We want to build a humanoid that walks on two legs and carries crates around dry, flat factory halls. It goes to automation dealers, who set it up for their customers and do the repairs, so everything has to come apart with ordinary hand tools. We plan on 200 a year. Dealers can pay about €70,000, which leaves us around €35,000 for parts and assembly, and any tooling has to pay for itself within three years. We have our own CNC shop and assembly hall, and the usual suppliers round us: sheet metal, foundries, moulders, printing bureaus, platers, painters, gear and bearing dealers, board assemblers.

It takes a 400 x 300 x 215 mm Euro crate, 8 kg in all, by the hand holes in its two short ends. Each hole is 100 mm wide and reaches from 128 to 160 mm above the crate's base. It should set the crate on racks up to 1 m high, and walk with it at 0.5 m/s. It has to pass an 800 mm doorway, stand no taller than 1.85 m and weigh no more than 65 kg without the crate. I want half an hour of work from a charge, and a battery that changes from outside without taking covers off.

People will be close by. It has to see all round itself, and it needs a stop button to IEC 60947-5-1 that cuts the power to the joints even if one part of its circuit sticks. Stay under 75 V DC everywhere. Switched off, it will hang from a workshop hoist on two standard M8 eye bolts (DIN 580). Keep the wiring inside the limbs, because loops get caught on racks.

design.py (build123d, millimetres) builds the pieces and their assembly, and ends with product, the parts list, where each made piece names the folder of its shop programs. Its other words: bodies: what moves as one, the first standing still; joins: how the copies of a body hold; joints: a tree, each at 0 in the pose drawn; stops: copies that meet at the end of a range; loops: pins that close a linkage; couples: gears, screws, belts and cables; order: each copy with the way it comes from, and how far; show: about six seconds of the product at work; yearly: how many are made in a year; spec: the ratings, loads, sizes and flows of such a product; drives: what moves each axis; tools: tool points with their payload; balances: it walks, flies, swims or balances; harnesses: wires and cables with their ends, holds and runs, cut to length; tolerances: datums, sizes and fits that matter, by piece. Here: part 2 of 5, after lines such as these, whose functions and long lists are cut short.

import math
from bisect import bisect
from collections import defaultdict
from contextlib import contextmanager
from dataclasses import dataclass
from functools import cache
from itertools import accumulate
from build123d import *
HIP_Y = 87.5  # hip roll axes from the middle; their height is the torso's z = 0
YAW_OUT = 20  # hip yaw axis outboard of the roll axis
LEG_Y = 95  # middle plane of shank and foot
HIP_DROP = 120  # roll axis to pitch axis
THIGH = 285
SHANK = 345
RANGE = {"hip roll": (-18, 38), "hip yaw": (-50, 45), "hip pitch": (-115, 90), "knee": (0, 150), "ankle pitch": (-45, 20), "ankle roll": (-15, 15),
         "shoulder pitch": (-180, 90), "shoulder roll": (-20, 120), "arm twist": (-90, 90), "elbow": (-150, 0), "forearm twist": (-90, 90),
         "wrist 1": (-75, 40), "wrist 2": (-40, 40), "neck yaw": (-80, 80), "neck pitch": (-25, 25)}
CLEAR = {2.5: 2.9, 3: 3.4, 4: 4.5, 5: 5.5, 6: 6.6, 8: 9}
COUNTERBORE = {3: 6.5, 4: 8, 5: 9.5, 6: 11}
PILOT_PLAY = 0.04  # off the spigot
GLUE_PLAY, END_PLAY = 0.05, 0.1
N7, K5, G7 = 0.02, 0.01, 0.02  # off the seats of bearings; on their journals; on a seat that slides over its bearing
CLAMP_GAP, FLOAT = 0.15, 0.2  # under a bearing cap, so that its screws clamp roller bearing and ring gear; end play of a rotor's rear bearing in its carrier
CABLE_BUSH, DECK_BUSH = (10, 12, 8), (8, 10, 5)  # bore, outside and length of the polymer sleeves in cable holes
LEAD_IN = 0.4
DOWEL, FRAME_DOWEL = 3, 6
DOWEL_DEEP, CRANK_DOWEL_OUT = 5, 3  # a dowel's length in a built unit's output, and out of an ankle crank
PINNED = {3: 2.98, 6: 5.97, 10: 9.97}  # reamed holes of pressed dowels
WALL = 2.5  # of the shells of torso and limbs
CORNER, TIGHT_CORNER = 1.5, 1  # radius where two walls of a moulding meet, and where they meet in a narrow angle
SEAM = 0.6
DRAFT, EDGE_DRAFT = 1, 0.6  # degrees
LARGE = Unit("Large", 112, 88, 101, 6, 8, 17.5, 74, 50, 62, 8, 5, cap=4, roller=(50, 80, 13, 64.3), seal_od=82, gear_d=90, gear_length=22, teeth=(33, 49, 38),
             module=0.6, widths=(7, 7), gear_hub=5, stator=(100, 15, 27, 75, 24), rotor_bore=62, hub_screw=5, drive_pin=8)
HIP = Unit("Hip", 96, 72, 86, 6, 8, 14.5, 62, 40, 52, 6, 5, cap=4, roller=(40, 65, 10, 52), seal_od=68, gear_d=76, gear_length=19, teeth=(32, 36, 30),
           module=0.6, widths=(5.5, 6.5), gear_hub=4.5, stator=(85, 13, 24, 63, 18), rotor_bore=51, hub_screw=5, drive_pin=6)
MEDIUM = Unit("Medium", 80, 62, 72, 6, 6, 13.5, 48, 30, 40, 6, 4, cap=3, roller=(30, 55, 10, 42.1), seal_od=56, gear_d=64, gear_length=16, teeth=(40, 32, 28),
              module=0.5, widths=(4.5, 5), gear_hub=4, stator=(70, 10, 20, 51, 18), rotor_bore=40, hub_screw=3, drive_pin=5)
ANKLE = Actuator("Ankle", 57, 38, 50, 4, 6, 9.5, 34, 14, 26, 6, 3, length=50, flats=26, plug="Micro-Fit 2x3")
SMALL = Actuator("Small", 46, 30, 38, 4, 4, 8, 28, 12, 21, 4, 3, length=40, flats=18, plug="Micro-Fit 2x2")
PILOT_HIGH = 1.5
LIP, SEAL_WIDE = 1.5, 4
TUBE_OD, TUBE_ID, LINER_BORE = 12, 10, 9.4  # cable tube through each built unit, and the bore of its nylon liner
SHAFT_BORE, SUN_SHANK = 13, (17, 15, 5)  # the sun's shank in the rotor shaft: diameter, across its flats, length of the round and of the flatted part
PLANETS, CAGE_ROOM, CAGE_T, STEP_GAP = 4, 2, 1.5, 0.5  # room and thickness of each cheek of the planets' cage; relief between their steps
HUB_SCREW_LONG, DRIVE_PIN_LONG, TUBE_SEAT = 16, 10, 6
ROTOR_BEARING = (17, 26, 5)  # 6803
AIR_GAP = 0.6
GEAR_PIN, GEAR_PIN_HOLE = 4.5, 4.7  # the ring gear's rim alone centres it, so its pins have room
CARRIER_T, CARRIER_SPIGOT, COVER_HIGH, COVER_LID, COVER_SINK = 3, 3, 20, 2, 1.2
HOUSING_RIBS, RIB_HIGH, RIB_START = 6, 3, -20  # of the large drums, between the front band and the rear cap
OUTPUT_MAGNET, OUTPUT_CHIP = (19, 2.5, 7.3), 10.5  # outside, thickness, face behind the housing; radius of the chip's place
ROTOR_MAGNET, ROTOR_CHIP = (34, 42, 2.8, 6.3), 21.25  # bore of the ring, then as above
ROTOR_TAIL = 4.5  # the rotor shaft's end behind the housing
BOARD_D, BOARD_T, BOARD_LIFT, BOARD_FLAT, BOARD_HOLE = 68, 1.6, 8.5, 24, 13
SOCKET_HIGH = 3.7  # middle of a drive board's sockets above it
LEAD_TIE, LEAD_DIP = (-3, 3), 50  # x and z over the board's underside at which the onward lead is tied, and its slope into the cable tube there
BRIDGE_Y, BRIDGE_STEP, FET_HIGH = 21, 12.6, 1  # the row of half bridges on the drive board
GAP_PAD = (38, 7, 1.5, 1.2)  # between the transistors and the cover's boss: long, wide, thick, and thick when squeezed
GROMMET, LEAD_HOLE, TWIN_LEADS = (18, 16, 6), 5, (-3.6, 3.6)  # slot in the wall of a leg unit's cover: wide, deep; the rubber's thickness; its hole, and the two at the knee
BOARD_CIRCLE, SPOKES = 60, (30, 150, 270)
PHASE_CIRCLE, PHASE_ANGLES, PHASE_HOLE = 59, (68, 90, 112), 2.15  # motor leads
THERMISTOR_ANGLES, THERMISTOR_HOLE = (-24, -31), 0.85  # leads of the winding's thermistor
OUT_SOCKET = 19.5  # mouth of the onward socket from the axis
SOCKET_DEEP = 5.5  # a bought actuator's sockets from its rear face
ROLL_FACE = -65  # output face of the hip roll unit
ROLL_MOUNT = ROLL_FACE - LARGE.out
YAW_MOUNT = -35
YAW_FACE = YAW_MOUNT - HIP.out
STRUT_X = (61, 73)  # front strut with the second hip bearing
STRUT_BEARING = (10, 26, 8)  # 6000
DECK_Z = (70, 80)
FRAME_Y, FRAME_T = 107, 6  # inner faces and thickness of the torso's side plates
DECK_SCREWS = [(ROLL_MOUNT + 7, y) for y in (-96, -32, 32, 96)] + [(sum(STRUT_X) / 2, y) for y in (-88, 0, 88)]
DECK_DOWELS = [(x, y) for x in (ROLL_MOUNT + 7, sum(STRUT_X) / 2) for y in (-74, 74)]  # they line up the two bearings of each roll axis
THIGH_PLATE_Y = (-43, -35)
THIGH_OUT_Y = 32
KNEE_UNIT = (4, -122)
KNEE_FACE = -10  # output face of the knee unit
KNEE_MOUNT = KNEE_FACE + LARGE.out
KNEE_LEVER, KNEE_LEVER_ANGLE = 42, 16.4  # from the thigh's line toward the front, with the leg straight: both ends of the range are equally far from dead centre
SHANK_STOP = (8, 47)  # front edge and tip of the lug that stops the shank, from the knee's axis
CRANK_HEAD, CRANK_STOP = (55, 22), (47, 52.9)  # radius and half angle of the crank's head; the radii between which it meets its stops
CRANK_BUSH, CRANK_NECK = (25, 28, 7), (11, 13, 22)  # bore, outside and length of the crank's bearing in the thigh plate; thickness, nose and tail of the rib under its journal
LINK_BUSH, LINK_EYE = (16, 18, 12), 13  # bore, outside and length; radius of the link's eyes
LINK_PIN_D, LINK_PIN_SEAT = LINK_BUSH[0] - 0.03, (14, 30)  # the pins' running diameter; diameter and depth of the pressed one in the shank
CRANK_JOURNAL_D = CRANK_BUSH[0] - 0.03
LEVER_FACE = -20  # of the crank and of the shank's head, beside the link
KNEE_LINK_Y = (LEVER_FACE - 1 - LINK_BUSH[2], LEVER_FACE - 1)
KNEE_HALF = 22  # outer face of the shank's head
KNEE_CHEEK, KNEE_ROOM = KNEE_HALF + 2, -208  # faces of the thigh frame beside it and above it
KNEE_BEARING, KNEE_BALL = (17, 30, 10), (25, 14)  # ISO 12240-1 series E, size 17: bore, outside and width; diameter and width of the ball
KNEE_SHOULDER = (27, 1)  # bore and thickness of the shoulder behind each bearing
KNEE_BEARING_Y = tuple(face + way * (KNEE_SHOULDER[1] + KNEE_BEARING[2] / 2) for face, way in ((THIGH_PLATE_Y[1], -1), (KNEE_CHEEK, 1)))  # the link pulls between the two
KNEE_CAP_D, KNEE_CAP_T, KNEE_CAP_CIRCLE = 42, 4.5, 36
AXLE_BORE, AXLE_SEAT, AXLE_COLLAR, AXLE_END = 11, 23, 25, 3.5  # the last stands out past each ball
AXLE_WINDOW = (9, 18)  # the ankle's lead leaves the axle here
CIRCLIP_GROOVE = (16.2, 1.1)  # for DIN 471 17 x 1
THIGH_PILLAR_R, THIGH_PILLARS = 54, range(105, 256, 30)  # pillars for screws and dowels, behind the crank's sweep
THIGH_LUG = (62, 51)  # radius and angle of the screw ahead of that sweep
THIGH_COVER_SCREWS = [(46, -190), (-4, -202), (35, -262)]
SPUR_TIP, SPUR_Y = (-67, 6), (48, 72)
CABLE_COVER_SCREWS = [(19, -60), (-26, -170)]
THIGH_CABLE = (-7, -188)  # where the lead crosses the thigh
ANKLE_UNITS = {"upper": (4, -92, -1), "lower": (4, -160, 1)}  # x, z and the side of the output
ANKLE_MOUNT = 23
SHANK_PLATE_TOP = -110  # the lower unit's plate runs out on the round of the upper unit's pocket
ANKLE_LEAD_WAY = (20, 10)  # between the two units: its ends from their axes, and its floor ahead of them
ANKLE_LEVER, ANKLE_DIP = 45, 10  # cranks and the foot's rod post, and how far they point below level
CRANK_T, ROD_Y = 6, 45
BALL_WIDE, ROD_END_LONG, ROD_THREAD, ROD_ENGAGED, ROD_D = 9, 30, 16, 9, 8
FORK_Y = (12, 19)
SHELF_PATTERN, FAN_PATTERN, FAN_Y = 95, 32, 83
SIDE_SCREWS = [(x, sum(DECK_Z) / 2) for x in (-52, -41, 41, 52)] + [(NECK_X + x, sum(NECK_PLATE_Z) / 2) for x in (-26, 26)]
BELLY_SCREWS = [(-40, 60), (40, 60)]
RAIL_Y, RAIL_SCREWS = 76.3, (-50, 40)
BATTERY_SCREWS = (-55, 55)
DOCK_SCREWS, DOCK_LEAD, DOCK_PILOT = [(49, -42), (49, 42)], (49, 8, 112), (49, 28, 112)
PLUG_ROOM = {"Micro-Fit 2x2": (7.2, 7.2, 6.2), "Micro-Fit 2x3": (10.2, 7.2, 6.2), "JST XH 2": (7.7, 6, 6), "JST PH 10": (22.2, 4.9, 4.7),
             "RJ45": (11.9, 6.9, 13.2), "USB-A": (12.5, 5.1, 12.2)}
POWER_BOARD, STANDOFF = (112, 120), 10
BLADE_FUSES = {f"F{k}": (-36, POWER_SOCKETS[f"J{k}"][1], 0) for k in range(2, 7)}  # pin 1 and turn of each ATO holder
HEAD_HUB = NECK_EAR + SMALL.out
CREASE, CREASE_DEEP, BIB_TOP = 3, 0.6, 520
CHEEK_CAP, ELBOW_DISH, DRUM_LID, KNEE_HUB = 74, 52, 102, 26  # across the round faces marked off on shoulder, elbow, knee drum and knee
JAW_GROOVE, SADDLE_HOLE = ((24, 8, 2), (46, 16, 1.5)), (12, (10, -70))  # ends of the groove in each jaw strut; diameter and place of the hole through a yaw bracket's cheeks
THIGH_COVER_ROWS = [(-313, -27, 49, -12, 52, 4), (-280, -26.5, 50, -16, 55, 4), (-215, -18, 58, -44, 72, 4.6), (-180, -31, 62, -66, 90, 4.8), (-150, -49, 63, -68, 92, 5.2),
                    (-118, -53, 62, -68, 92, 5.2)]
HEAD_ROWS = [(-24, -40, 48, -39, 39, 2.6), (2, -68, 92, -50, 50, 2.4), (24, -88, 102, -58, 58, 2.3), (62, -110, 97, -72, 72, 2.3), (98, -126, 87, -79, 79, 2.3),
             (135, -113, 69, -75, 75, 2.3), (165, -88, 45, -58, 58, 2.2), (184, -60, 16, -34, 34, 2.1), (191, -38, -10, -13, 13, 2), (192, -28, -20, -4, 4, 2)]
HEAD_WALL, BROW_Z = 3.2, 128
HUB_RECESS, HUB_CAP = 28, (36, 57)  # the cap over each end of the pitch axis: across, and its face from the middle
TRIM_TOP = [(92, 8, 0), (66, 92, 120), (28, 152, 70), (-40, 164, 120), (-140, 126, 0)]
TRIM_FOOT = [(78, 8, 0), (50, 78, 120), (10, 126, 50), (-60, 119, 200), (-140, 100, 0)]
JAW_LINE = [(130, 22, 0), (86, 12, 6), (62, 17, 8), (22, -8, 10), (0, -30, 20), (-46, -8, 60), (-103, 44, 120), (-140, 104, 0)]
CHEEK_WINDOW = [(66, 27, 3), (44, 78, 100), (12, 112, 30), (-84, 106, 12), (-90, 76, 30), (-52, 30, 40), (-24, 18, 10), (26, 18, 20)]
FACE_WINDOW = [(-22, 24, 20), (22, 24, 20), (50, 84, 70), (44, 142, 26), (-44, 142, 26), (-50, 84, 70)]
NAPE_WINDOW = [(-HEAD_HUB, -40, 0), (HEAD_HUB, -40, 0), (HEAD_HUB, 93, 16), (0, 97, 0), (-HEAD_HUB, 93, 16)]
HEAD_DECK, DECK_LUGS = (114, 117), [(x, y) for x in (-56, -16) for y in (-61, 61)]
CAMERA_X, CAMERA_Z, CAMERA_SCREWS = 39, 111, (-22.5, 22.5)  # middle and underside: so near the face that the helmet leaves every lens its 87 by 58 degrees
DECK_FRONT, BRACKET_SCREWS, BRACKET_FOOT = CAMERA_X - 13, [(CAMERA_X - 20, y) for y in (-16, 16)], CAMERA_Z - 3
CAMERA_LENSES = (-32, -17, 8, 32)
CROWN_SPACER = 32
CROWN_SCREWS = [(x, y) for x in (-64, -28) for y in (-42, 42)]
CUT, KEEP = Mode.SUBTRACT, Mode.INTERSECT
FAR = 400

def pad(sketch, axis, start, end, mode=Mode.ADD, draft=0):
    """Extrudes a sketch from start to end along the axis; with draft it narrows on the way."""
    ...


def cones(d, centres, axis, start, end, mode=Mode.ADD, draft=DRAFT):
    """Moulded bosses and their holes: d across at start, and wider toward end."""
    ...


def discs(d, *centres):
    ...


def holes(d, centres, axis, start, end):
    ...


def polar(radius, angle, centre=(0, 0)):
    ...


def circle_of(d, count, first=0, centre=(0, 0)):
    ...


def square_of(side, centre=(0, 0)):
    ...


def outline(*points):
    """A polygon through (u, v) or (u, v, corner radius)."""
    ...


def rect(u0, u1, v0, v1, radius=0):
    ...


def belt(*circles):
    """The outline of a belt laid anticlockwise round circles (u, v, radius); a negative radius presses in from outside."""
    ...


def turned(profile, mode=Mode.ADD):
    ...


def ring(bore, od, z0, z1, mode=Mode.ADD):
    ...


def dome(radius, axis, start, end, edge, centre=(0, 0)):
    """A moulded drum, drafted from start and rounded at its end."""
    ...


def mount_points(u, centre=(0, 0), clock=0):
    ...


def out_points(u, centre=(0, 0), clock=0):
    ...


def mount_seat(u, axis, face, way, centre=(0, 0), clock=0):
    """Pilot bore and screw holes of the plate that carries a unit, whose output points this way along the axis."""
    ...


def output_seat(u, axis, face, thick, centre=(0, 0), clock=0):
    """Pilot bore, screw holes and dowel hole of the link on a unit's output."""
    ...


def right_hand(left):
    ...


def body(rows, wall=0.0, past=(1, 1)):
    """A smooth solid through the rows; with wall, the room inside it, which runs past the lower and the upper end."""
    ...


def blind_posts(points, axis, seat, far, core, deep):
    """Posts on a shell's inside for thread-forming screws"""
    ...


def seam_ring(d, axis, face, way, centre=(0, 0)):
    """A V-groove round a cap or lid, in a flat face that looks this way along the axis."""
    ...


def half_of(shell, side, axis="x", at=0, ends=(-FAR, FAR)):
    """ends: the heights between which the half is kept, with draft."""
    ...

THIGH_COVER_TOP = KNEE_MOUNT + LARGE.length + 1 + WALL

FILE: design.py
@cache
def make_left_thigh_cover():
    top, radius, foot = THIGH_COVER_TOP, LARGE.od / 2 + 2 + WALL, THIGH_OUT_Y - 2
    with BuildPart() as cover:
        add(body(THIGH_COVER_ROWS))
        pad(thigh_outline(), "y", foot, 100, KEEP, DRAFT)
        add(dome(radius, "y", foot, top, 6, KNEE_UNIT))
        fillet(cover.edges(Select.NEW).filter_by_position(Axis.Y, THIGH_OUT_Y, FAR), CORNER)
        with BuildPart(mode=CUT) as room:
            add(body(THIGH_COVER_ROWS, WALL))
            pad(thigh_outline(WALL), "y", foot - 1, 100, KEEP, DRAFT)
            fillet(room.edges(Select.NEW).filter_by_position(Axis.Y, THIGH_OUT_Y, FAR), CORNER)
            add(dome(radius - WALL, "y", foot - 1, top - WALL, 2, KNEE_UNIT))
            cones(10.5, THIGH_COVER_SCREWS, "y", foot - 2, 100, CUT)
            fillet(room.edges(Select.NEW).filter_by_position(Axis.Y, THIGH_OUT_Y, FAR), TIGHT_CORNER)
        pad(rect(-FAR, FAR, -FAR, FAR), "y", THIGH_OUT_Y, FAR, KEEP)
        seam_ring(DRUM_LID, "y", top, 1, KNEE_UNIT)
        with BuildPart(mode=CUT):
            cones(KNEE_HUB, [KNEE], "y", THIGH_OUT_Y + 10, top, draft=5)
            add(body(THIGH_COVER_ROWS, CREASE_DEEP), mode=CUT)
        cones(7, THIGH_COVER_SCREWS, "y", THIGH_OUT_Y + 3, 100, CUT)
        holes(CLEAR[3], THIGH_COVER_SCREWS, "y", THIGH_OUT_Y, FAR)
    return cover.part


def make_right_thigh_cover():
    return right_hand(make_left_thigh_cover())


@cache
def make_left_thigh_spur():
    """Rises from the knee drum behind the hip drum, and keeps fingers out from between the two."""
    radius = LARGE.od / 2 + 2 + WALL
    with BuildPart() as spur:
        pad(belt((*SPUR_TIP, 5.5), (-50, -128, 9), (-18, -78, 10), (0, 0, -60)), "y", *SPUR_Y)
        fillet(spur.edges().filter_by(Plane.XZ), 4)
        cones(2 * (radius + 0.1), [KNEE_UNIT], "y", THIGH_OUT_Y - 2, THIGH_COVER_TOP, CUT, -DRAFT)
    return spur.part


def make_right_thigh_spur():
    return right_hand(make_left_thigh_spur())


@cache
def make_left_cable_cover():
    """Covers the hip's output screws and the lead down the inner thigh."""
    def shape(wall):
        return belt((0, 0, 37 - wall), (-47, -52, -26 - wall), (THIGH_CABLE[0], THIGH_CABLE[1], 11 - wall), (44, -66, -31 - wall))

    face = THIGH_PLATE_Y[0]
    with BuildPart() as cover:
        pad(shape(0), "y", face, face - 13)
        fillet(cover.edges().group_by(Axis.Y)[0], 4)
        pad(belt((*CABLE_COVER_SCREWS[0], 5), (0, CABLE_COVER_SCREWS[0][1], 7)), "y", face, face - 3)
        pad(belt((*CABLE_COVER_SCREWS[1], 5), (-10, CABLE_COVER_SCREWS[1][1], 7)), "y", face, face - 3)
        pad(shape(2.2), "y", face, face - 11, CUT)
        holes(CLEAR[3], CABLE_COVER_SCREWS, "y", face, face - 3)
    return cover.part


def make_right_cable_cover():
    return right_hand(make_left_cable_cover())


# ---------------------------------------------------------------- head
def above(line):
    return outline(*line, (-140, 220), (130, 220), (130, line[0][1]))


@cache
def head_room():
    return body(HEAD_ROWS[:-2], HEAD_WALL, past=(1, 0))


@cache
def head_core():
    return body(HEAD_ROWS[:-2], HEAD_WALL / 2, past=(0, 2))


@cache
def head_cage():
    with BuildPart(mode=Mode.PRIVATE) as cage:
        add(body(HEAD_ROWS))
        add(head_room(), mode=CUT)
        pad(outline(*FACE_WINDOW), "x", 30, FAR, CUT)
        pad(outline(*NAPE_WINDOW), "x", 60, -FAR, CUT)
    return cage.part


@cache
def head_half():
    with BuildPart(mode=Mode.PRIVATE) as half:
        add(half_of(head_cage(), 1, "y"))
        pad(outline(*JAW_LINE, (-140, 220), (130, 220)), "y", -1, 85, KEEP, EDGE_DRAFT)
    return half.part


def make_crown():
    with BuildPart() as crown:
        add(head_cage())
        pad(above(TRIM_TOP), "y", -FAR, FAR, KEEP)
        pad(rect(0, FAR, 0, BROW_Z), "y", -FAR, FAR, CUT)
        cones(12, [(-23, 0)], "z", HEAD_ROWS[-1][0] - HEAD_WALL, HEAD_ROWS[-3][0] - 0.2, CUT, 76)
        blind_posts(CROWN_SCREWS, "z", HEAD_DECK[1] + CROWN_SPACER, 200, head_core(), 14)
    return crown.part


def make_face_ring():
    with BuildPart() as face:
        add(head_cage())
        for kept in (outline(*JAW_LINE, (-140, 220), (130, 220)), rect(0, FAR, 0, BROW_Z)):
            pad(kept, "y", -FAR, FAR, KEEP)
        for side in (1, -1):
            pad(outline(*TRIM_TOP, (-140, -40), (TRIM_TOP[0][0], -40)), "y", -side, side * 85, CUT, EDGE_DRAFT)
    return face.part


@cache
def make_left_head_trim():
    with BuildPart() as trim:
        add(head_half())
        pad(outline(*TRIM_TOP, *TRIM_FOOT[::-1]), "y", -1, 85, KEEP, EDGE_DRAFT)
    return trim.part


def make_right_head_trim():
    return right_hand(make_left_head_trim())


@cache
def head_side():
    """Hub, jaw and nape struts, and the ledge of the sensor deck."""
    with BuildPart(mode=Mode.PRIVATE) as side:
        add(head_half())
        pad(outline(*CHEEK_WINDOW), "y", 85, -1, CUT, EDGE_DRAFT)
        with BuildPart():
            pad(rect(-64, -8, HEAD_DECK[0] - 3.2, HEAD_DECK[0] + 0.2), "y", 86, 56, draft=EDGE_DRAFT)
            cones(33, [(0, 0)], "y", HEAD_HUB, 70)
            add(head_core(), mode=KEEP)
        pad(above([(x - 0.8, z - 1.2, r) for x, z, r in TRIM_FOOT]), "y", 85, -1, CUT, EDGE_DRAFT)
        cones(HUB_RECESS, [(0, 0)], "y", HEAD_HUB + 3, 70, CUT)
        with BuildPart(mode=CUT):
            pad(belt(*JAW_GROOVE), "y", 60, 40, draft=DRAFT)
            add(body(HEAD_ROWS[:-2], CREASE_DEEP), mode=CUT)
        for x, y in DECK_LUGS[1::2]:
            pad(belt((x, y, 1.6), (x, 50, 1.9)), "z", HEAD_DECK[0] - 4, HEAD_DECK[0] + 1, CUT)
    return side.part


def make_left_head_frame():
    with BuildPart() as frame:
        add(head_side())
        holes(CLEAR[3], out_points(SMALL), "y", HEAD_HUB, 70)
        holes(SMALL.pilot + 0.2, [(0, 0)], "y", HEAD_HUB, 70)
    return frame.part


def make_right_head_frame():
    side = right_hand(head_side())
    with BuildPart() as frame:
        add(side)
        cones(13.5, [(0, 0)], "y", -HEAD_HUB - 8.7, -HEAD_HUB)
        holes(8.25, [(0, 0)], "y", -HEAD_HUB, -70)
    return frame.part


@cache
def make_left_hub_cap():
    (across, face), foot = HUB_CAP, HEAD_HUB + 6.5
    with BuildPart() as cap:
        add(dome(across / 2, "y", foot, face, 3))
        add(body(HEAD_ROWS, -0.2, past=(0, 0)), mode=CUT)
        cones(HUB_RECESS, [(0, 0)], "y", foot, face - 1)
        holes(HUB_RECESS - 4, [(0, 0)], "y", foot, face - 2)
    return cap.part


def make_right_hub_cap():
    return right_hand(make_left_hub_cap())


def make_brow_panel():
    """Closes the top of the face, before the camera and its bracket."""
    x, lenses = CAMERA_X + 13, [(y, CAMERA_Z + 12.5) for y in CAMERA_LENSES]
    with BuildPart() as panel:
        pad(rect(-70, 70, BRACKET_FOOT, 146), "x", x, x + WALL)
        pad(rect(-38, 38, CAMERA_Z + 2, CAMERA_Z + 23, 6), "x", x, x - 0.5)
        add(body(HEAD_ROWS[:-2], HEAD_WALL + SEAM), mode=KEEP)
        cones(10, lenses, "x", x - 0.5, x + WALL, CUT, 30)
    return panel.part


# ================================================================ joint units: the made parts, in three sizes
def cap_screw_points(u):
    return circle_of(u.mount_circle, 2, 60)


def gear_pin_points(u):
    return circle_of(u.gear_d - 12, 4, 45)


def cover_points(u):
    return circle_of(u.cover_circle, 3, 60)


def housing_profile(u):
    stator, seat, gear, top = u.stator[0], ROTOR_BEARING[1] - N7, u.gear_d + PILOT_PLAY, -u.cap - CLAMP_GAP
    return [(gear, top, LEAD_IN), (u.od, top, LEAD_IN), (u.od, u.rear_z, LEAD_IN), (stator + GLUE_PLAY, u.rear_z, LEAD_IN),
            (stator + GLUE_PLAY, u.stack_z), (stator - 2, u.stack_z), (stator - 2, u.web_z - 3), (seat + 6, u.web_z - 3),
            (seat + 6, u.shaft_z), (seat, u.shaft_z, LEAD_IN), (seat, u.web_z - 1), (seat - 3, u.web_z - 1), (seat - 3, u.web_z), (gear, u.web_z)]


def make_housing(u):
    with BuildPart() as housing:
        turned(housing_profile(u))
        if u is LARGE:
            core, ribbed = u.od / 2 - RIB_HIGH, []
            for angle in range(0, 360, 360 // HOUSING_RIBS):
                ribbed += [(0, 0, core), (*polar(core + 7.7, angle - 7.5), -7.5), (*polar(u.od / 2 - 4.3, angle), 4), (*polar(core + 7.7, angle + 7.5), -7.5)]
            pad(discs(u.od + 2) - belt(*ribbed), "z", RIB_START, u.rear_z, CUT)
        holes(u.screw, mount_points(u), "z", -u.cap, -u.cap - 2 * u.screw - 4)
        holes(3, cap_screw_points(u), "z", -u.cap, -u.cap - 9)
        holes(GEAR_PIN_HOLE, gear_pin_points(u), "z", u.web_z, u.web_z - 3)  # the clamped ring gear is keyed here by its pins
        holes(2.5, cover_points(u), "z", u.rear_z, u.rear_z + 12)
    return housing.part


def bearing_cap_profile(u):
    seat, rollers = u.roller[1] - N7, u.roller[3]
    top, nose, spigot = u.roller_top + LIP + SEAL_WIDE, u.nose - PILOT_PLAY, u.gear_d
    return [(u.seal_od, top, LEAD_IN), (nose, top, LEAD_IN), (nose, 0), (u.od, 0, LEAD_IN), (u.od, -u.cap, LEAD_IN), (spigot, -u.cap), (spigot, u.roller_z + 0.2, 0.3),
            (seat, u.roller_z + 0.2, LEAD_IN), (seat, u.roller_top), (round(rollers) + 7, u.roller_top), (round(rollers) + 7, top - SEAL_WIDE), (u.seal_od, top - SEAL_WIDE)]


def make_bearing_cap(u):
    with BuildPart() as cap:
        turned(bearing_cap_profile(u))
        holes(CLEAR[u.screw], mount_points(u), "z", 0, -u.cap)
        with Locations(*cap_screw_points(u)):
            CounterSinkHole(CLEAR[3] / 2, 3.4, depth=u.cap, counter_sink_angle=90)
    return cap.part


def output_flange_profile(u):
    hub, shoulder, pilot, foot = u.roller[0] + K5, u.out_circle - u.screw - 1, u.pilot - PILOT_PLAY, u.hub_z + CLAMP_GAP
    top, (_, bush, deep) = u.out + PILOT_HIGH, CABLE_BUSH
    return [(TUBE_ID + 1, top - deep), (bush, top - deep), (bush, top, LEAD_IN), (pilot, top, LEAD_IN), (pilot, u.out), (u.flange, u.out, LEAD_IN), (u.flange, u.roller_top + 2, 0.6),
            (shoulder, u.roller_top + 2), (shoulder, u.roller_top), (hub, u.roller_top), (hub, foot, LEAD_IN), (TUBE_OD + GLUE_PLAY, foot, 0.3),
            (TUBE_OD + GLUE_PLAY, u.hub_z + TUBE_SEAT), (TUBE_ID + 1, u.hub_z + TUBE_SEAT)]


def hub_screw_seat(u):
    """The hub screws end within the output ring gear's plate, short of the planets' cage."""
    return u.roller_z - 1 + HUB_SCREW_LONG


def make_output_flange(u):
    top = u.out + PILOT_HIGH
    with BuildPart() as flange:
        turned(output_flange_profile(u))
        holes(u.screw, out_points(u), "z", u.out, u.roller_top + 2)
        holes(PINNED[DOWEL], [(u.out_circle / 2, 0)], "z", u.out, u.roller_top + 2)
        holes(u.drive_pin + 0.02, circle_of(u.hub_circle, 3), "z", top, u.roller_z)
        holes(CLEAR[u.hub_screw], circle_of(u.hub_circle, 3, 60), "z", top, u.roller_z)
        holes(COUNTERBORE[u.hub_screw] - 0.5, circle_of(u.hub_circle, 3, 60), "z", top, hub_screw_seat(u))
    return flange.part


def rotor_shaft_profile(u):
    journal, seat, front, rear = ROTOR_BEARING[0] + K5, u.rotor_bore - GLUE_PLAY, u.shaft_z, u.rear_z + 3
    pilot, _, long = SUN_SHANK
    return [(SHAFT_BORE, front - long), (pilot, front - long), (pilot, front, 0.3),
            (journal + 2.5, front), (journal + 2.5, front - 1), (u.rotor_bore + 3, front - 1), (u.rotor_bore + 3, front - 2), (seat, front - 2), (seat, rear + 1, LEAD_IN),
            (journal + 2.5, rear + 1), (journal + 2.5, rear), (journal, rear), (journal, u.rear_z - ROTOR_TAIL, 0.3), (SHAFT_BORE, u.rear_z - ROTOR_TAIL)]


def two_flats(play=0):
    d, across, _ = SUN_SHANK
    with BuildSketch(mode=Mode.PRIVATE) as sketch:
        Circle((d - 0.4 - play) / 2)
        Rectangle(d + 1, across - play, mode=KEEP)
        fillet(sketch.vertices().filter_by(lambda v: abs(v.Y) > 1), 3.2)
    return sketch.sketch


def make_rotor_shaft(u):
    """The sun's shank is bonded into it, and two flats take the torque."""
    with BuildPart() as shaft:
        turned(rotor_shaft_profile(u))
        pad(two_flats(), "z", u.shaft_z, u.socket_z, CUT)
        holes(round(u.rotor_bore / 2) - 14, circle_of(u.rotor_bore / 2 + 10, 6), "z", u.web_z, u.rear_z)  # less inertia
    return shaft.part


def carrier_profile(u):
    seat, spigot, z = ROTOR_BEARING[1] + G7, u.stator[0] - PILOT_PLAY, u.rear_z
    return [(seat, z + 3, LEAD_IN), (seat + 6, z + 3), (seat + 6, z + 0.6), (spigot - 3, z + 0.6), (spigot - 3, z + CARRIER_SPIGOT), (spigot, z + CARRIER_SPIGOT, 0.3),
            (spigot, z), (u.od, z, LEAD_IN), (u.od, z - CARRIER_T, LEAD_IN),
            (spigot, z - CARRIER_T), (spigot, z - CARRIER_T - 0.8, 0.3), (BOARD_D - 2, z - CARRIER_T - 0.8), (BOARD_D - 2, u.board_z),
            (BOARD_CIRCLE - 6, u.board_z), (BOARD_CIRCLE - 6, z - CARRIER_T), (seat - 3, z - CARRIER_T), (seat - 3, z - 2 - FLOAT), (seat, z - 2 - FLOAT)]


def make_carrier(u):
    """Spoked plate with the rear rotor bearing; the drive board stands on its three spokes."""
    with BuildPart() as carrier:
        turned(carrier_profile(u))
        with BuildSketch(mode=Mode.PRIVATE) as windows:
            Circle(u.stator[0] / 2 - 1.5)
            Circle(ROTOR_BEARING[1] / 2 + 4.5, mode=CUT)
            with PolarLocations(u.od / 4, len(SPOKES), SPOKES[0]):
                Rectangle(u.od / 2, 6, mode=CUT)
            fillet(windows.vertices(), 3.5)
        pad(windows.sketch, "z", u.rear_z + 3, u.board_z, CUT)
        holes(2.5, circle_of(BOARD_CIRCLE, len(SPOKES), SPOKES[0]), "z", u.rear_z + 3, u.board_z)
        holes(CLEAR[2.5], cover_points(u), "z", u.rear_z, u.rear_z - CARRIER_T)
    return carrier.part


def heat_boss_z(u):
    return u.board_z - BOARD_T - FET_HIGH - GAP_PAD[3]


def gap_pad_outline():
    long, wide, *_ = GAP_PAD
    return belt(*((side * (long - wide) / 2, BRIDGE_Y, wide / 2) for side in (1, -1)))

def rear_cover_profile(u, floor):
    rim = u.rear_z - CARRIER_T
    return [(u.stator[0], rim, LEAD_IN), (u.od, rim, LEAD_IN), (u.od, -u.length, 1), (0, -u.length), (0, floor), (u.stator[0], floor)]


def make_rear_cover(u):
    """A boss in the lid takes the transistors' heat. On the legs a grommet fills the only opening; an arm unit lies under shells, and is plugged through a notch."""
    (wide, deep, _), floor = GROMMET, COVER_LID - u.length
    with BuildPart() as cover:
        turned(rear_cover_profile(u, floor))
        pad(gap_pad_outline(), "z", floor, heat_boss_z(u))
        if u is MEDIUM:
            pad(rect(BOARD_FLAT - 2, u.od, -9, 9, 5.5), "z", u.rear_z, -u.length, CUT)
        else:
            pad(rect(BOARD_FLAT, u.od, -wide / 2, wide / 2), "z", u.rear_z, u.rear_z - CARRIER_T - deep, CUT)
        holes(CLEAR[2.5], cover_points(u), "z", u.rear_z, -u.length)
        for angle in (60, 180, 300):
            pad(belt((*polar(u.cover_circle / 2, angle), 3.2), (*polar(u.od, angle), 3.2)), "z", COVER_SINK - u.length, -u.length, CUT)
    return cover.part


def make_lead_grommet(leads=(0,)):
    """Stands on the carrier's rim; drawn free, and the cover's slot squeezes it."""
    wide, deep, thick = GROMMET
    with BuildPart() as grommet:
        pad(rect(-wide / 2 - 0.3, wide / 2 + 0.3, 0, deep + 0.5), "z", 0, thick)
        holes(LEAD_HOLE, [(x, BOARD_LIFT + BOARD_T + SOCKET_HIGH - CARRIER_T) for x in leads], "z", 0, thick)
    return grommet.part


def make_lead_saddle():
    """Lines the drive board's hole. The onward lead is tied to its tongue, so that the joint's twist doesn't reach the crimps."""
    seat, tongue = BOARD_HOLE - 0.2, Pos(*LEAD_TIE) * Rot(0, 0, -LEAD_DIP)
    with BuildPart() as saddle:
        pad(tongue * outline((-3.5, 2.3), (9, 2.3), (9, 4.3), (-2, 4.3), (-2, 5.2), (-3.5, 5.2)), "y", -2, 2)
        pad(rect(3, seat / 2 - 0.5, -2, 2), "z", 0.8, BOARD_T + 1)
        pad(discs(seat), "z", -0.4, FAR, KEEP)
        revolve(Plane.XZ * outline((seat / 2 - 1, -0.4, 0.4), (seat / 2, -0.4), (seat / 2, BOARD_T), (seat / 2 + 1, BOARD_T), (seat / 2 + 1, BOARD_T + 1), (seat / 2 - 1, BOARD_T + 1, 1)), Axis.Z)
    return saddle.part


def tube_ends(u):
    return u.rear_z - OUTPUT_MAGNET[2], u.hub_z + TUBE_SEAT


def make_cable_tube(u):
    with BuildPart() as tube:
        ring(TUBE_ID, TUBE_OD, *tube_ends(u))
    return tube.part


def make_drive_board():
    """Seen from its component side, which faces the unit's rear."""
    with BuildPart() as board:
        pad(discs(BOARD_D), "z", 0, BOARD_T)
        pad(rect(BOARD_FLAT, BOARD_D, -8, 8, 1), "z", 0, BOARD_T, CUT)
        holes(BOARD_HOLE, [(0, 0)], "z", 0, BOARD_T)
        holes(3, [(BOARD_FLAT - 4.6, 0), (-OUT_SOCKET - 4.6, 0)], "z", 0, BOARD_T)  # pegs of the Micro-Fit 3.0 sockets
        holes(2.7, [polar(BOARD_CIRCLE / 2, -a) for a in SPOKES], "z", 0, BOARD_T)
        holes(PHASE_HOLE, [polar(PHASE_CIRCLE / 2, -a) for a in PHASE_ANGLES], "z", 0, BOARD_T)
        holes(THERMISTOR_HOLE, [polar(PHASE_CIRCLE / 2, -a) for a in THERMISTOR_ANGLES], "z", 0, BOARD_T)
    return board.part


def make_power_board():
    x, y = (v / 2 for v in POWER_BOARD)
    with BuildPart() as board:
        pad(rect(-x, x, -y, y, 3), "z", 0, BOARD_T)
        holes(3.2, square_of(SHELF_PATTERN), "z", 0, BOARD_T)
        holes(2.4, [polar(1.25, turn - 90, polar(6.4, turn, at)) for *at, turn in BLADE_FUSES.values()], "z", 0, BOARD_T)  # pegs of the fuse holders
    return board.part


# ================================================================ joint units: the bought parts
def make_stator(u):
    od, stack, _, bore, slots = u.stator
    front, rear = u.stack_z + u.end_turns, u.stack_z - stack - u.end_turns
    with BuildPart() as stator:
        turned([(bore + 3, front), (od - 5, front), (od - 5, u.stack_z), (od, u.stack_z), (od, u.stack_z - stack), (od - 5, u.stack_z - stack), (od - 5, rear),
                (bore + 3, rear), (bore + 3, u.stack_z - stack), (bore, u.stack_z - stack), (bore, u.stack_z), (bore + 3, u.stack_z)])
        with Locations((0, 0, front), (0, 0, rear)):
            with PolarLocations((od + bore) / 4, slots, 5):
                Box((od - bore) / 2, 1, u.end_turns * 1.5, mode=CUT)  # between the coils
        for angles, d in ((PHASE_ANGLES, PHASE_HOLE - 0.15), (THERMISTOR_ANGLES, THERMISTOR_HOLE - 0.15)):  # the leads, bent up to the board
            for angle in angles:
                pad(belt((*polar(PHASE_CIRCLE / 2, angle), 0.6 * d), (*polar((od + bore) / 4 + 1, angle), 0.6 * d)), "z", rear + 0.5, rear - 2)
                pad(discs(d, polar(PHASE_CIRCLE / 2, angle)), "z", rear - 2, u.board_z - BOARD_T - 0.4)
    return stator.part


def make_rotor(u):
    with BuildPart() as rotor:
        ring(u.rotor_bore, u.stator[3] - 2 * AIR_GAP, u.stack_z + 2, u.stack_z - u.stator[1] - 2)
    return rotor.part


# The reducer's gears are drawn at their pitch circles
def make_ring_gear(u):
    pitch, (low, high), lip = u.module * u.fixed_ring, u.large_step, u.roller[3] + 6
    with BuildPart() as gear:
        turned([(lip, u.roller_z), (u.gear_d, u.roller_z), (u.gear_d, u.web_z, 0.6), (u.cage_d + 0.08, u.web_z), (u.cage_d + 0.08, low - 0.2),
                (pitch, low - 0.2), (pitch, high), (u.gear_d - 8, high), (u.gear_d - 8, u.roller_z - 1.5), (lip, u.roller_z - 1.5)])
        pad(discs(GEAR_PIN, *gear_pin_points(u)), "z", u.web_z, u.web_z - 2.8)
    return gear.part


def make_planet_set(u):
    """The stepped planets, drawn as one with their idle cage, which rides in the two ring gears."""
    centres, gap = circle_of(u.orbit, PLANETS), (CAGE_ROOM - CAGE_T) / 2
    with BuildPart() as planets:
        for z in (u.web_z, u.small_step[1]):
            ring(u.module * u.teeth[0] + 2, u.cage_d, z + gap, z + gap + CAGE_T)
        pad(discs(4, *centres), "z", u.web_z + gap, u.plate_z - gap)
        for teeth, ends in zip(u.teeth[1:], (u.large_step, u.small_step)):
            pad(discs(u.module * teeth - 0.2, *centres), "z", *ends)
    return planets.part


def make_output_ring_gear(u):
    """The ring that the planets' small step turns. Its plate lies beyond their cage, and its hub holds the threads and drive pins and guides the cable tube."""
    pitch, (low, high), (hub, *_, rollers), bore = u.module * u.output_ring, u.small_step, u.roller, TUBE_OD + GLUE_PLAY
    with BuildPart() as gear:
        turned([(bore, u.hub_z, LEAD_IN), (hub - 0.02, u.hub_z, LEAD_IN), (hub - 0.02, u.roller_z), (rollers - 3, u.roller_z), (rollers - 3, u.roller_z - 0.3),
                (rollers + 5.4, u.roller_z - 0.3), (rollers + 5.4, u.roller_z - 1.8), (u.gear_d - 8.6, u.roller_z - 1.8), (u.gear_d - 8.6, low), (pitch, low), (pitch, high + 0.2),
                (u.cage_d + 0.6, high + 0.2), (u.cage_d + 0.6, u.plate_z), (bore, u.plate_z)])
        pad(discs(u.drive_pin, *circle_of(u.hub_circle, 3)), "z", u.hub_z, u.hub_z + DRIVE_PIN_LONG)
        holes(u.hub_screw, circle_of(u.hub_circle, 3, 60), "z", u.hub_z, u.plate_z)
    return gear.part


def make_sun_gear(u):
    """A hollow pinion shaft: teeth, front journal and shank are one piece of steel, with no fit under the teeth."""
    pitch, (low, high), (d, _, long), journal, front = u.module * u.teeth[0], u.large_step, SUN_SHANK, ROTOR_BEARING[0] + K5, u.shaft_z
    with BuildPart() as sun:
        turned([(0, high), (pitch, high), (pitch, low), (journal + 2, low), (journal + 2, u.web_z - 1), (journal, u.web_z - 1), (journal, front), (d - GLUE_PLAY, front),
                (d - GLUE_PLAY, front - long + 0.3), (0, front - long + 0.3)])
        pad(two_flats(GLUE_PLAY), "z", front, u.socket_z + 0.3)
        holes(SHAFT_BORE, [(0, 0)], "z", high, u.rear_z)
    return sun.part


def make_roller_ring(u, outer):
    """A ring of the crossed roller bearing; the rollers are drawn as a ridge on the inner one."""
    bore, od, _, d = u.roller
    low, high, mid, h = u.roller_z, u.roller_top, (u.roller_z + u.roller_top) / 2, 2.7
    with BuildPart() as race:
        if outer:
            turned([(d + 0.5, low), (od, low, 0.5), (od, high, 0.5), (d + 0.5, high), (d + 0.5, mid + h), (d + 0.5 + 2 * h, mid), (d + 0.5, mid - h)])
        else:
            turned([(bore, low, 0.5), (d - 0.5, low), (d - 0.5, mid - h - 0.25), (d + 2 * h, mid), (d - 0.5, mid + h + 0.25), (d - 0.5, high), (bore, high, 0.5)])
    return race.part


def make_output_seal(u):
    """Keeps the grease in; the holes through the flange are closed by their screws and pins."""
    z, lip, od = u.roller_top + LIP, u.flange - 0.7, u.seal_od + 0.2  # drawn free: squeezed 10 to 13 % in its place
    with BuildPart() as seal:
        turned([(od, z), (od, z + SEAL_WIDE), (u.flange + 2, z + SEAL_WIDE), (lip, z + 2.4), (lip, z + 1.6), (u.flange + 2, z)])
    return seal.part


def make_rotor_magnet():
    """The magnet ring on its hub; z = 0 at the housing's rear face."""
    (inside, od, thick, face), bore = ROTOR_MAGNET, ROTOR_BEARING[0] + GLUE_PLAY
    with BuildPart() as magnet:
        turned([(bore, -2), (bore + 2.5, -2), (bore + 2.5, thick - face), (od, thick - face), (od, -face), (inside, -face), (inside, -4.3), (bore, -4.3)])
    return magnet.part


def make_gap_pad():
    """Drawn free; z = 0 on the cover's boss."""
    with BuildPart() as gap_pad:
        pad(gap_pad_outline(), "z", 0, GAP_PAD[2])
    return gap_pad.part


def make_shaft_liner(u):
    """Keeps the bare wires off the metal of tube and flange, from the drive board to the cable bush."""
    with BuildPart() as liner:
        ring(LINER_BORE, TUBE_ID - GLUE_PLAY, tube_ends(u)[0], u.out + PILOT_HIGH - CABLE_BUSH[2] + 1)
    return liner.part


def make_shaft_plug():
    _, od, long = CABLE_BUSH
    with BuildPart() as plug:
        turned([(0, 0), (od + 0.09, 0, LEAD_IN), (od + 0.09, long), (od - 2, long), (od - 2, 1), (0, 1)])
    return plug.part


def make_plain_ring(bore, od, long):
    with BuildPart() as part:
        ring(bore, od, 0, long)
    return part.part


def make_ball_race(size, outer):
    bore, od, wide = size
    parting = bore + 0.32 * (od - bore)
    with BuildPart() as race:
        turned([(parting + 0.1, 0), (od, 0, 0.3), (od, wide, 0.3), (parting + 0.1, wide)] if outer else [(bore, 0), (parting, 0), (parting, wide), (bore, wide)])
    return race.part


def make_actuator_case(u):
    (wide, tall, deep), z = PLUG_ROOM[u.plug], SOCKET_DEEP - u.length
    with BuildPart() as case:
        turned([(0, -u.length), (u.od, -u.length, 1), (u.od, 0, 0.5), (u.nose - PILOT_PLAY, 0), (u.nose - PILOT_PLAY, 3, LEAD_IN), (u.flange + 0.1, 3), (u.flange + 0.1, -6), (0, -6)])
        for side in (1, -1):  # the driver's cap, with a socket in each flat
            pad(rect(side * u.flats / 2, side * u.od, -u.od, u.od), "z", -u.length, 2 * SOCKET_DEEP - u.length, CUT)
            pad(rect(-wide / 2, wide / 2, z - tall / 2, z + tall / 2), "x", side * u.flats / 2, side * (u.flats / 2 - deep), CUT)
        holes(u.screw, mount_points(u), "z", 0, -8)
    return case.part


def make_actuator_output(u):
    with BuildPart() as output:
        turned([(0, -5.9), (u.flange, -5.9), (u.flange, u.out, LEAD_IN), (u.pilot - PILOT_PLAY, u.out), (u.pilot - PILOT_PLAY, u.out + PILOT_HIGH, LEAD_IN), (0, u.out + PILOT_HIGH)])
        holes(u.screw, out_points(u), "z", u.out, u.out - 8)
        if u is ANKLE:
            holes(DOWEL + 0.02, [(u.out_circle / 2, 0)], "z", u.out, u.out - CRANK_DOWEL_OUT - 1)
    return output.part


# ================================================================ pelvis and hips: milled from 7075 plate
def make_pelvis_back():
    with BuildPart() as plate:
        pad(belt((HIP_Y, 0, 58), (FRAME_Y - 8, DECK_Z[0] - 6, 6), (8 - FRAME_Y, DECK_Z[0] - 6, 6), (-HIP_Y, 0, 58), (0, -66, -40)), "x", ROLL_MOUNT, ROLL_MOUNT + 14)
        pad(rect(-FAR, FAR, -FAR, DECK_Z[0] - 13), "x", ROLL_MOUNT + LARGE.plate, 0, CUT)
        pad(rect(-20, 20, -10, 44, 10), "x", ROLL_MOUNT, 0, CUT)
        for side in (1, -1):
            mount_seat(LARGE, "x", ROLL_MOUNT, 1, (side * HIP_Y, 0), 90)
        holes(5, [p for p in DECK_SCREWS if p[0] < 0], "z", DECK_Z[0], DECK_Z[0] - 12)
        holes(PINNED[FRAME_DOWEL], DECK_DOWELS[:2], "z", DECK_Z[0], DECK_Z[0] - 11)
    return plate.part


def make_pelvis_front():
    rear, front = STRUT_X
    with BuildPart() as plate:
        pad(outline((104, DECK_Z[0]), (-104, DECK_Z[0]), (-HIP_Y - 20, -19, 19), (19 - HIP_Y, -19, 19), (-60, 48, 14), (60, 48, 14), (HIP_Y - 19, -19, 19), (HIP_Y + 20, -19, 19)), "x", rear, front)
        pad(rect(-FAR, FAR, -FAR, -15), "x", front - 2.5, front, CUT)  # the raised thigh passes here
        holes(STRUT_BEARING[1] - N7, [(HIP_Y, 0), (-HIP_Y, 0)], "x", rear, rear + STRUT_BEARING[2])
        holes(21, [(HIP_Y, 0), (-HIP_Y, 0)], "x", rear, front)
        holes(3, BELLY_SCREWS, "x", rear, front)
        holes(5, [p for p in DECK_SCREWS if p[0] > 0], "z", DECK_Z[0], DECK_Z[0] - 12)
        holes(PINNED[FRAME_DOWEL], DECK_DOWELS[2:], "z", DECK_Z[0], DECK_Z[0] - 11)
    return plate.part


def make_pelvis_deck():
    low, high = DECK_Z
    with BuildPart() as deck:
        pad(rect(ROLL_MOUNT, STRUT_X[1], -FRAME_Y, FRAME_Y, 4), "z", low, high)
        for x0, x1 in ((-64, -16), (-8, 38)):
            for side in (1, -1):
                pad(rect(x0, x1, side * 4, side * 66, 9), "z", low + 3, high, CUT)
        holes(CLEAR[5], DECK_SCREWS, "z", low, high)
        holes(FRAME_DOWEL + 0.02, DECK_DOWELS, "z", low, high)
        holes(COUNTERBORE[5], DECK_SCREWS, "z", low + 4.5, high)
        holes(3, [(x, y) for x in RAIL_SCREWS for y in (RAIL_Y, -RAIL_Y)] + DOCK_SCREWS, "z", low, high)
        holes(4, [(y, (low + high) / 2) for y in BATTERY_SCREWS], "x", ROLL_MOUNT, ROLL_MOUNT + 13)
        for side in (1, -1):
            holes(5, SIDE_SCREWS[:4], "y", side * FRAME_Y, side * (FRAME_Y - 16))
    return deck.part


DRIVER_HOLES = [(y, z) for y, z in out_points(LARGE, clock=90) if y > 0 > z]  # a straight driver reaches the output's screws through these


@cache
def make_left_roll_bracket():
    """Cradle of the yaw unit, between the roll unit's output and the front bearing."""
    floor, nose, wall, cradle = YAW_MOUNT - HIP.plate, STRUT_X[0] - 2, 8, HIP.od / 2 + 1.5
    with BuildPart() as bracket:
        pad(belt((ROLL_FACE, -36, 1), (0, YAW_OUT - 4, cradle + 3.5), (nose - 3, -8, 3), (nose - 3, 8, 3), (0, YAW_OUT, cradle + 3.5), (ROLL_FACE, 41, 1)), "z", floor, 37)
        pad(rect(ROLL_FACE + 8, FAR, wall, 60), "y", -FAR, FAR, CUT)
        pad(belt((ROLL_FACE + 17, -70, 9), (70, -70, 9), (70, -20, 9), (48, -8, -3), (0, YAW_OUT, cradle), (ROLL_FACE + 17, 36, 9)), "z", YAW_MOUNT, 60, CUT)
        pad(outline((-38, floor), (80, floor), (80, wall), (37, wall, 6), (26, 37, 16), (-26, 37, 16), (-38, 12, 20)), "x", ROLL_FACE, nose, KEEP)
        pad(rect(50, FAR, -FAR, FAR), "z", floor, floor + 12, CUT)  # the raised thigh passes here
        output_seat(LARGE, "x", ROLL_FACE, 8, clock=90)
        holes(6, DRIVER_HOLES, "x", 30, nose)
        mount_seat(HIP, "z", YAW_MOUNT, -1, (0, YAW_OUT), 270)
        holes(8, [(0, 0)], "x", 30, nose)
    return bracket.part


def make_right_roll_bracket():
    return right_hand(make_left_roll_bracket())


PITCH_MOUNT = LEG_Y + THIGH_PLATE_Y[1] + HIP.out - HIP_Y - YAW_OUT  # mounting face of the hip pitch unit, from the yaw axis
YAW_PLATE = 8


@cache
def make_left_yaw_bracket():
    """Saddle over the hip pitch unit."""
    inner, outer, radius = PITCH_MOUNT - HIP.plate, HIP.flange / 2 + 1, HIP.od / 2
    with BuildPart() as bracket:
        pad(belt((0, -HIP_DROP, radius + 2), (38, YAW_FACE - 4, 4), (-38, YAW_FACE - 4, 4)), "y", inner, outer)
        with BuildSketch(mode=Mode.PRIVATE) as room:
            add(discs(HIP.od + 2, (0, -HIP_DROP)))
            add(rect(-34.5, 34.5, -HIP_DROP, YAW_FACE - YAW_PLATE, 7.5))
            add(rect(-60, 60, -200, 32 - HIP_DROP))
        pad(room.sketch, "y", PITCH_MOUNT, outer, CUT)
        holes(SADDLE_HOLE[0], SADDLE_HOLE[1:], "x", -radius, radius)
        output_seat(HIP, "z", YAW_FACE, -YAW_PLATE - 2)
        mount_seat(HIP, "y", PITCH_MOUNT, -1, (0, -HIP_DROP), 90)
    return bracket.part


def make_right_yaw_bracket():
    return right_hand(make_left_yaw_bracket())


# ================================================================ thigh and knee
KNEE = (0, -THIGH)
PILLARS = [polar(THIGH_PILLAR_R, angle, KNEE_UNIT) for angle in THIGH_PILLARS]
THIGH_DOWELS = PILLARS[1::3]  # they line up the knee's two bearings and carry the hip's torque
THIGH_SCREWS = [polar(*THIGH_LUG, KNEE_UNIT), *(p for p in PILLARS if p not in THIGH_DOWELS)]
KNEE_PIN = polar(KNEE_LEVER, 90 - KNEE_LEVER_ANGLE)
KNEE_STOPS = RANGE["knee"]  # at both, shank and crank each meet the thigh frame, so that neither can be forced through dead centre
THIGH_CIRCLES = [(*KNEE_UNIT, 59), (-51, -209, -34), (*KNEE, 26), (19, 5 - THIGH, 28), (29, -200, 32)]  # the hollow takes the calf in a deep squat


def thigh_outline(inset=0):
    return belt(*((x, z, r - inset) for x, z, r in THIGH_CIRCLES))


def shank_outline():
    (x, upper, _), (_, lower, _) = ANKLE_UNITS.values()
    with BuildSketch(mode=Mode.PRIVATE) as side:
        add(belt((0, 0, 26), (-60, -46, -42), (x, upper, 30), (x, lower, 30), (-120, -232, -102), (0, -SHANK, 13), (x + 4, lower, 31), (x + 4, upper, 31)))
        add(belt((0, 0, 25), (*KNEE_PIN, LINK_EYE)))
    return side.sketch


def shank_stop():
    """A lug of the thigh frame. The straight leg's lever meets it from the front, and the folded shank from behind."""
    front, tip = SHANK_STOP
    with BuildSketch(mode=Mode.PRIVATE) as lug:
        add(thigh_outline() & rect(-FAR, front, tip - THIGH, KNEE_ROOM))
        for stop in KNEE_STOPS:
            add(Pos(*KNEE) * Rot(0, 0, -stop) * shank_outline(), mode=CUT)
    return lug.sketch


def on_stop_face(radius, angle, way, r, centre=(0, 0)):
    """A circle of a belt that touches a radial face at this radius, from its anticlockwise (way 1) or clockwise side."""
    return *polar(abs(r), angle + way * 90, polar(radius, angle, centre)), r


def knee_bearing_seat(inside, outside):
    bore, thick = KNEE_SHOULDER
    holes(bore, [KNEE], "y", inside, outside)
    holes(KNEE_BEARING[1] - N7, [KNEE], "y", inside + math.copysign(thick, outside - inside), outside)
    holes(3, circle_of(KNEE_CAP_CIRCLE, 3, 270, KNEE), "y", inside, outside)


@cache
def make_left_thigh_frame():
    inner, web = THIGH_PLATE_Y[1], KNEE_MOUNT - LARGE.plate
    with BuildPart() as frame:
        pad(thigh_outline(), "y", inner, THIGH_OUT_Y)
        lug = [(*polar(65, THIGH_LUG[1] + way * 11, KNEE_UNIT), -5.5) for way in (-1, 1)]
        pad(belt((*KNEE_UNIT, 59), lug[0], (*THIGH_SCREWS[0], 5.5), lug[1]), "y", inner, inner + 16)
        straight, bent = (90 - KNEE_LEVER_ANGLE - stop + way * CRANK_HEAD[1] for stop, way in zip(KNEE_STOPS, (1, -1)))  # the two end pillars have flats that stop the crank
        room = [(*KNEE_UNIT, 56), on_stop_face(CRANK_STOP[1], straight, -1, 3.3, KNEE_UNIT), on_stop_face(CRANK_STOP[0], straight, 1, -2, KNEE_UNIT)]
        for angle, pillar in zip(THIGH_PILLARS[1:], PILLARS[1:]):  # the room of crank and link goes round the pillars, and is open at the knee
            room += [(*polar(51, angle - THIGH_PILLARS.step / 2, KNEE_UNIT), 5), (*pillar, -5.5)]
        room[-1:] = [on_stop_face(radius, bent, -1, -2, KNEE_UNIT) for radius in (CRANK_STOP[0], CRANK_HEAD[0] + 2)]
        pad(belt(*room, (*THIGH_CABLE, 7), (0, -230, 14), (44, -230, 13), (29, -200, 29.5)), "y", inner, web, CUT)
        pad(rect(-80, 80, -FAR, KNEE_ROOM), "y", inner, KNEE_CHEEK, CUT)  # room of the shank's head
        pad(shank_stop(), "y", LEVER_FACE + 1, KNEE_CHEEK)
        fillet([edge for edge in frame.edges().filter_by(Axis.Y).filter_by_position(Axis.Z, KNEE_ROOM - 0.1, KNEE_ROOM + 0.1) if edge.is_interior], 5.5)
        pad(rect(40, 80, -FAR, -185), "y", inner, KNEE_LINK_Y[1] + 2, CUT)  # and of the link's bow
        with BuildSketch(mode=Mode.PRIVATE) as seat:  # the knee unit sinks in from outside
            add(discs(LARGE.od + 1, KNEE_UNIT))
            add(rect(-14, 39, -195, -150, 6))
        pad(seat.sketch, "y", KNEE_MOUNT, THIGH_OUT_Y, CUT)
        mount_seat(LARGE, "y", KNEE_MOUNT, -1, KNEE_UNIT, 270)
        holes(CABLE_BUSH[1], [THIGH_CABLE], "y", web, KNEE_MOUNT)
        knee_bearing_seat(KNEE_CHEEK, THIGH_OUT_Y)
        holes(5, THIGH_SCREWS, "y", inner, inner + 13)
        holes(PINNED[FRAME_DOWEL], THIGH_DOWELS, "y", inner, inner + 13)
        holes(3, THIGH_COVER_SCREWS, "y", THIGH_OUT_Y, THIGH_OUT_Y - 9)
    return frame.part


def make_right_thigh_frame():
    return right_hand(make_left_thigh_frame())


@cache
def make_left_thigh_plate():
    """The inner side of the thigh, from the hip's output to the knee."""
    outer, inner = THIGH_PLATE_Y
    with BuildPart() as plate:
        pad(belt((0, 0, 50), *THIGH_CIRCLES, THIGH_CIRCLES[0]), "y", outer, inner)
        output_seat(HIP, "y", inner, outer - inner, clock=90)
        holes(CLEAR[5], THIGH_SCREWS, "y", outer, inner)
        holes(FRAME_DOWEL + 0.02, THIGH_DOWELS, "y", outer, inner)
        holes(CABLE_BUSH[1], [THIGH_CABLE], "y", outer, inner)
        holes(3, CABLE_COVER_SCREWS, "y", outer, inner)
        holes(CRANK_BUSH[1], [KNEE_UNIT], "y", inner, inner - CRANK_BUSH[2])  # H7, for a wrapped bush
        knee_bearing_seat(inner, outer)
    return plate.part


def make_right_thigh_plate():
    return right_hand(make_left_thigh_plate())


def knee_axle_profile():
    """Its z is the leg's y. It is pressed into the shank up to the collar, and reaches through both bearings."""
    (inner, outer), half, journal, seat = KNEE_BEARING_Y, KNEE_BALL[1] / 2, KNEE_BEARING[0] + K5, AXLE_SEAT + 0.04
    low, high = inner - half - AXLE_END, outer + half + AXLE_END
    return [(AXLE_BORE, high, 1), (journal, high, LEAD_IN), (journal, outer - half), (seat, outer - half, 0.6), (seat, LEVER_FACE), (AXLE_COLLAR, LEVER_FACE),
            (AXLE_COLLAR, inner + half, 0.6), (journal, inner + half), (journal, low, LEAD_IN), (AXLE_BORE, low, 1)]


AXLE_GROOVES = [(y + way * KNEE_BALL[1] / 2, y + way * (KNEE_BALL[1] / 2 + CIRCLIP_GROOVE[1])) for y, way in zip(KNEE_BEARING_Y, (-1, 1))]


def make_knee_axle(profile=None):
    wide, long = AXLE_WINDOW
    with BuildPart() as axle:
        turned(profile or knee_axle_profile())
        for ends in AXLE_GROOVES:
            ring(CIRCLIP_GROOVE[0], AXLE_SEAT, *ends, CUT)
        pad(belt(*((0, side * (long - wide) / 2, wide / 2) for side in (1, -1))), "x", 0, AXLE_SEAT, CUT)
    return axle.part


def knee_cap_profile():
    """Holds a knee bearing against its shoulder; z = 0 on the thigh."""
    (_, od, wide), bore = KNEE_BEARING, KNEE_SHOULDER[0]
    proud = KNEE_BEARING_Y[1] + wide / 2 - THIGH_OUT_Y
    return [(bore, KNEE_CAP_T, LEAD_IN), (KNEE_CAP_D, KNEE_CAP_T, LEAD_IN), (KNEE_CAP_D, 0, 0.2), (od + PILOT_PLAY, 0, LEAD_IN), (od + PILOT_PLAY, proud), (bore, proud)]


def make_knee_cap():
    with BuildPart() as cap:
        turned(knee_cap_profile())
        holes(CLEAR[3], circle_of(KNEE_CAP_CIRCLE, 3), "z", 0, KNEE_CAP_T)
    return cap.part


KNEE_CRANK_T, CRANK_SCREW_SEAT = KNEE_FACE - LEVER_FACE, 4.5
CRANK_PIN_Z = (KNEE_CRANK_T, KNEE_FACE - KNEE_LINK_Y[0] + 0.5)
CRANK_JOURNAL_Z = (KNEE_FACE - KNEE_LINK_Y[0] + 1, KNEE_FACE - THIGH_PLATE_Y[1] + CRANK_BUSH[2] - 0.5)


def make_knee_crank(journal=CRANK_JOURNAL_D):
    """Steel, in one piece with its pin and with a journal that runs in the thigh plate, so that the link pulls between two bearings.

    The journal stands on a rib, which the link of the straight leg passes.
    """
    (head, half), (thick, nose, tail), (foot, end) = CRANK_HEAD, CRANK_NECK, CRANK_JOURNAL_Z
    with BuildPart() as crank:
        roots, tips = ([on_stop_face(radius, way * half, way * side, r) for way in (-1, 1)] for radius, side, r in ((43, 1, -5.5), (head - 3.5, -1, 3.5)))
        pad(belt((0, 0, LARGE.flange / 2 + 0.5), roots[0], tips[0], (0, 0, head), tips[1], roots[1]), "z", 0, KNEE_CRANK_T)
        pad(discs(LINK_PIN_D, (KNEE_LEVER, 0)), "z", *CRANK_PIN_Z)
        pad(belt((thick / 2 - tail, 0, thick / 2), (nose, 0, thick / 2)) & belt((-tail, 0, nose), (0, 0, nose)), "z", KNEE_CRANK_T, foot)
        pad(discs(journal), "z", foot, end)
        chamfer(crank.edges().sort_by(Axis.Z)[-1], LEAD_IN)
        holes(LARGE.pilot, [(0, 0)], "z", 0, PILOT_HIGH + 0.5)
        holes(CLEAR[5], out_points(LARGE), "z", 0, KNEE_CRANK_T)
        holes(COUNTERBORE[5], out_points(LARGE), "z", CRANK_SCREW_SEAT, KNEE_CRANK_T)
        holes(DOWEL + 0.02, [(-LARGE.out_circle / 2, 0)], "z", 0, KNEE_CRANK_T)
    return crank.part


KNEE_LINK_LONG = math.dist(KNEE_UNIT, KNEE)


def make_knee_link():
    """Bowed, so that it passes the crank's rib with the leg straight and the knee's axle in a deep squat. Link, bushes and pins bear the peak torque up to both stops."""
    journal, half = polar(KNEE_LEVER, 90 + (KNEE_STOPS[1] - KNEE_STOPS[0]) / 2, (KNEE_LINK_LONG, 0)), LINK_BUSH[2] / 2
    with BuildPart() as link:
        pad(belt((0, 0, LINK_EYE), (56, -73, -60), (*journal, 31), (KNEE_LINK_LONG, 0, LINK_EYE), (*journal, -13.5), (64, -56, 60), (32, 21.5, -20)), "z", -half, half)
        holes(LINK_BUSH[1], [(0, 0), (KNEE_LINK_LONG, 0)], "z", -half, half)  # H7, for ISO 3547 wrapped bushes
    return link.part


LINK_PIN_HEAD = LEVER_FACE - KNEE_LINK_Y[0] + 0.2
LINK_PIN_PROFILE = [(0, LINK_PIN_HEAD + 1.5), (21, LINK_PIN_HEAD + 1.5, 0.3), (21, LINK_PIN_HEAD), (LINK_PIN_D, LINK_PIN_HEAD), (LINK_PIN_D, 0, 0.3), (LINK_PIN_SEAT[0] + 0.03, 0),
                    (LINK_PIN_SEAT[0] + 0.03, -LINK_PIN_SEAT[1], 0.6), (0, -LINK_PIN_SEAT[1])]


def make_link_pin():
    with BuildPart() as pin:
        turned(LINK_PIN_PROFILE)
    return pin.part

# ================================================================ shank, ankle and foot
@cache
def make_left_shank():
    wide = ANKLE_MOUNT + ANKLE.plate
    (ux, upper, _), (_, lower, _) = ANKLE_UNITS.values()
    with BuildPart() as shank:
        pad(shank_outline(), "y", -wide, wide)
        pad(outline((LEVER_FACE, 60), (LEVER_FACE, -52), (-wide, -52), (-wide, -200), (-FORK_Y[1], -290), (-FORK_Y[1], -FAR), (FORK_Y[1], -FAR), (FORK_Y[1], -290),
                    (wide, -200), (wide, SHANK_PLATE_TOP), (KNEE_HALF, SHANK_PLATE_TOP), (KNEE_HALF, 60)), "x", -FAR, FAR, KEEP)
        with BuildSketch(mode=Mode.PRIVATE) as lever:  # the lever is as wide as its pin's seat is deep
            add(rect(-40, 40, 5, 60))
            add(discs(52), mode=CUT)
        pad(lever.sketch, "y", LEVER_FACE + LINK_PIN_SEAT[1], wide, CUT)
        for x, z, way in ANKLE_UNITS.values():
            pad(belt((x, z, ANKLE.od / 2 + 1), (x - 60, z, ANKLE.od / 2 + 1)), "y", way * ANKLE_MOUNT, -way * wide, CUT)
            mount_seat(ANKLE, "y", way * ANKLE_MOUNT, way, (x, z))
        end, floor = ANKLE_LEAD_WAY  # it lies between the two plates, which carry the shank's bending
        pad(rect(-ANKLE_MOUNT, ANKLE_MOUNT, lower + end, upper - end), "x", -40, ux + floor, CUT)
        for way in (1, -1):
            pad(outline((-14, -200, 6), (-10, -292, 6), (17, -292, 6), (28, -200, 6)), "y", way * 2, way * wide, CUT)  # I-section
        holes(AXLE_SEAT, [(0, 0)], "y", -wide, wide)
        holes(LINK_PIN_SEAT[0], [KNEE_PIN], "y", -wide, wide)
        holes(PINNED[10], [(0, -SHANK)], "y", -wide, wide)
        pad(rect(-8, 40, -80, -38, 5.5), "x", -40, 12, CUT)  # the lead comes down from the knee
        pad(rect(-8, 8, -50, -8, 5.5), "x", -40, 12, CUT)
        pad(rect(-FORK_Y[0], FORK_Y[0], -FAR, 44 - SHANK, 6), "x", -FAR, FAR, CUT)
    return shank.part


def make_right_shank():
    return right_hand(make_left_shank())


ROD_SEAT = ROD_Y - BALL_WIDE / 2  # faces on which the rod ends' balls are clamped
ROD_POST = polar(ANKLE_LEVER, -ANKLE_DIP)
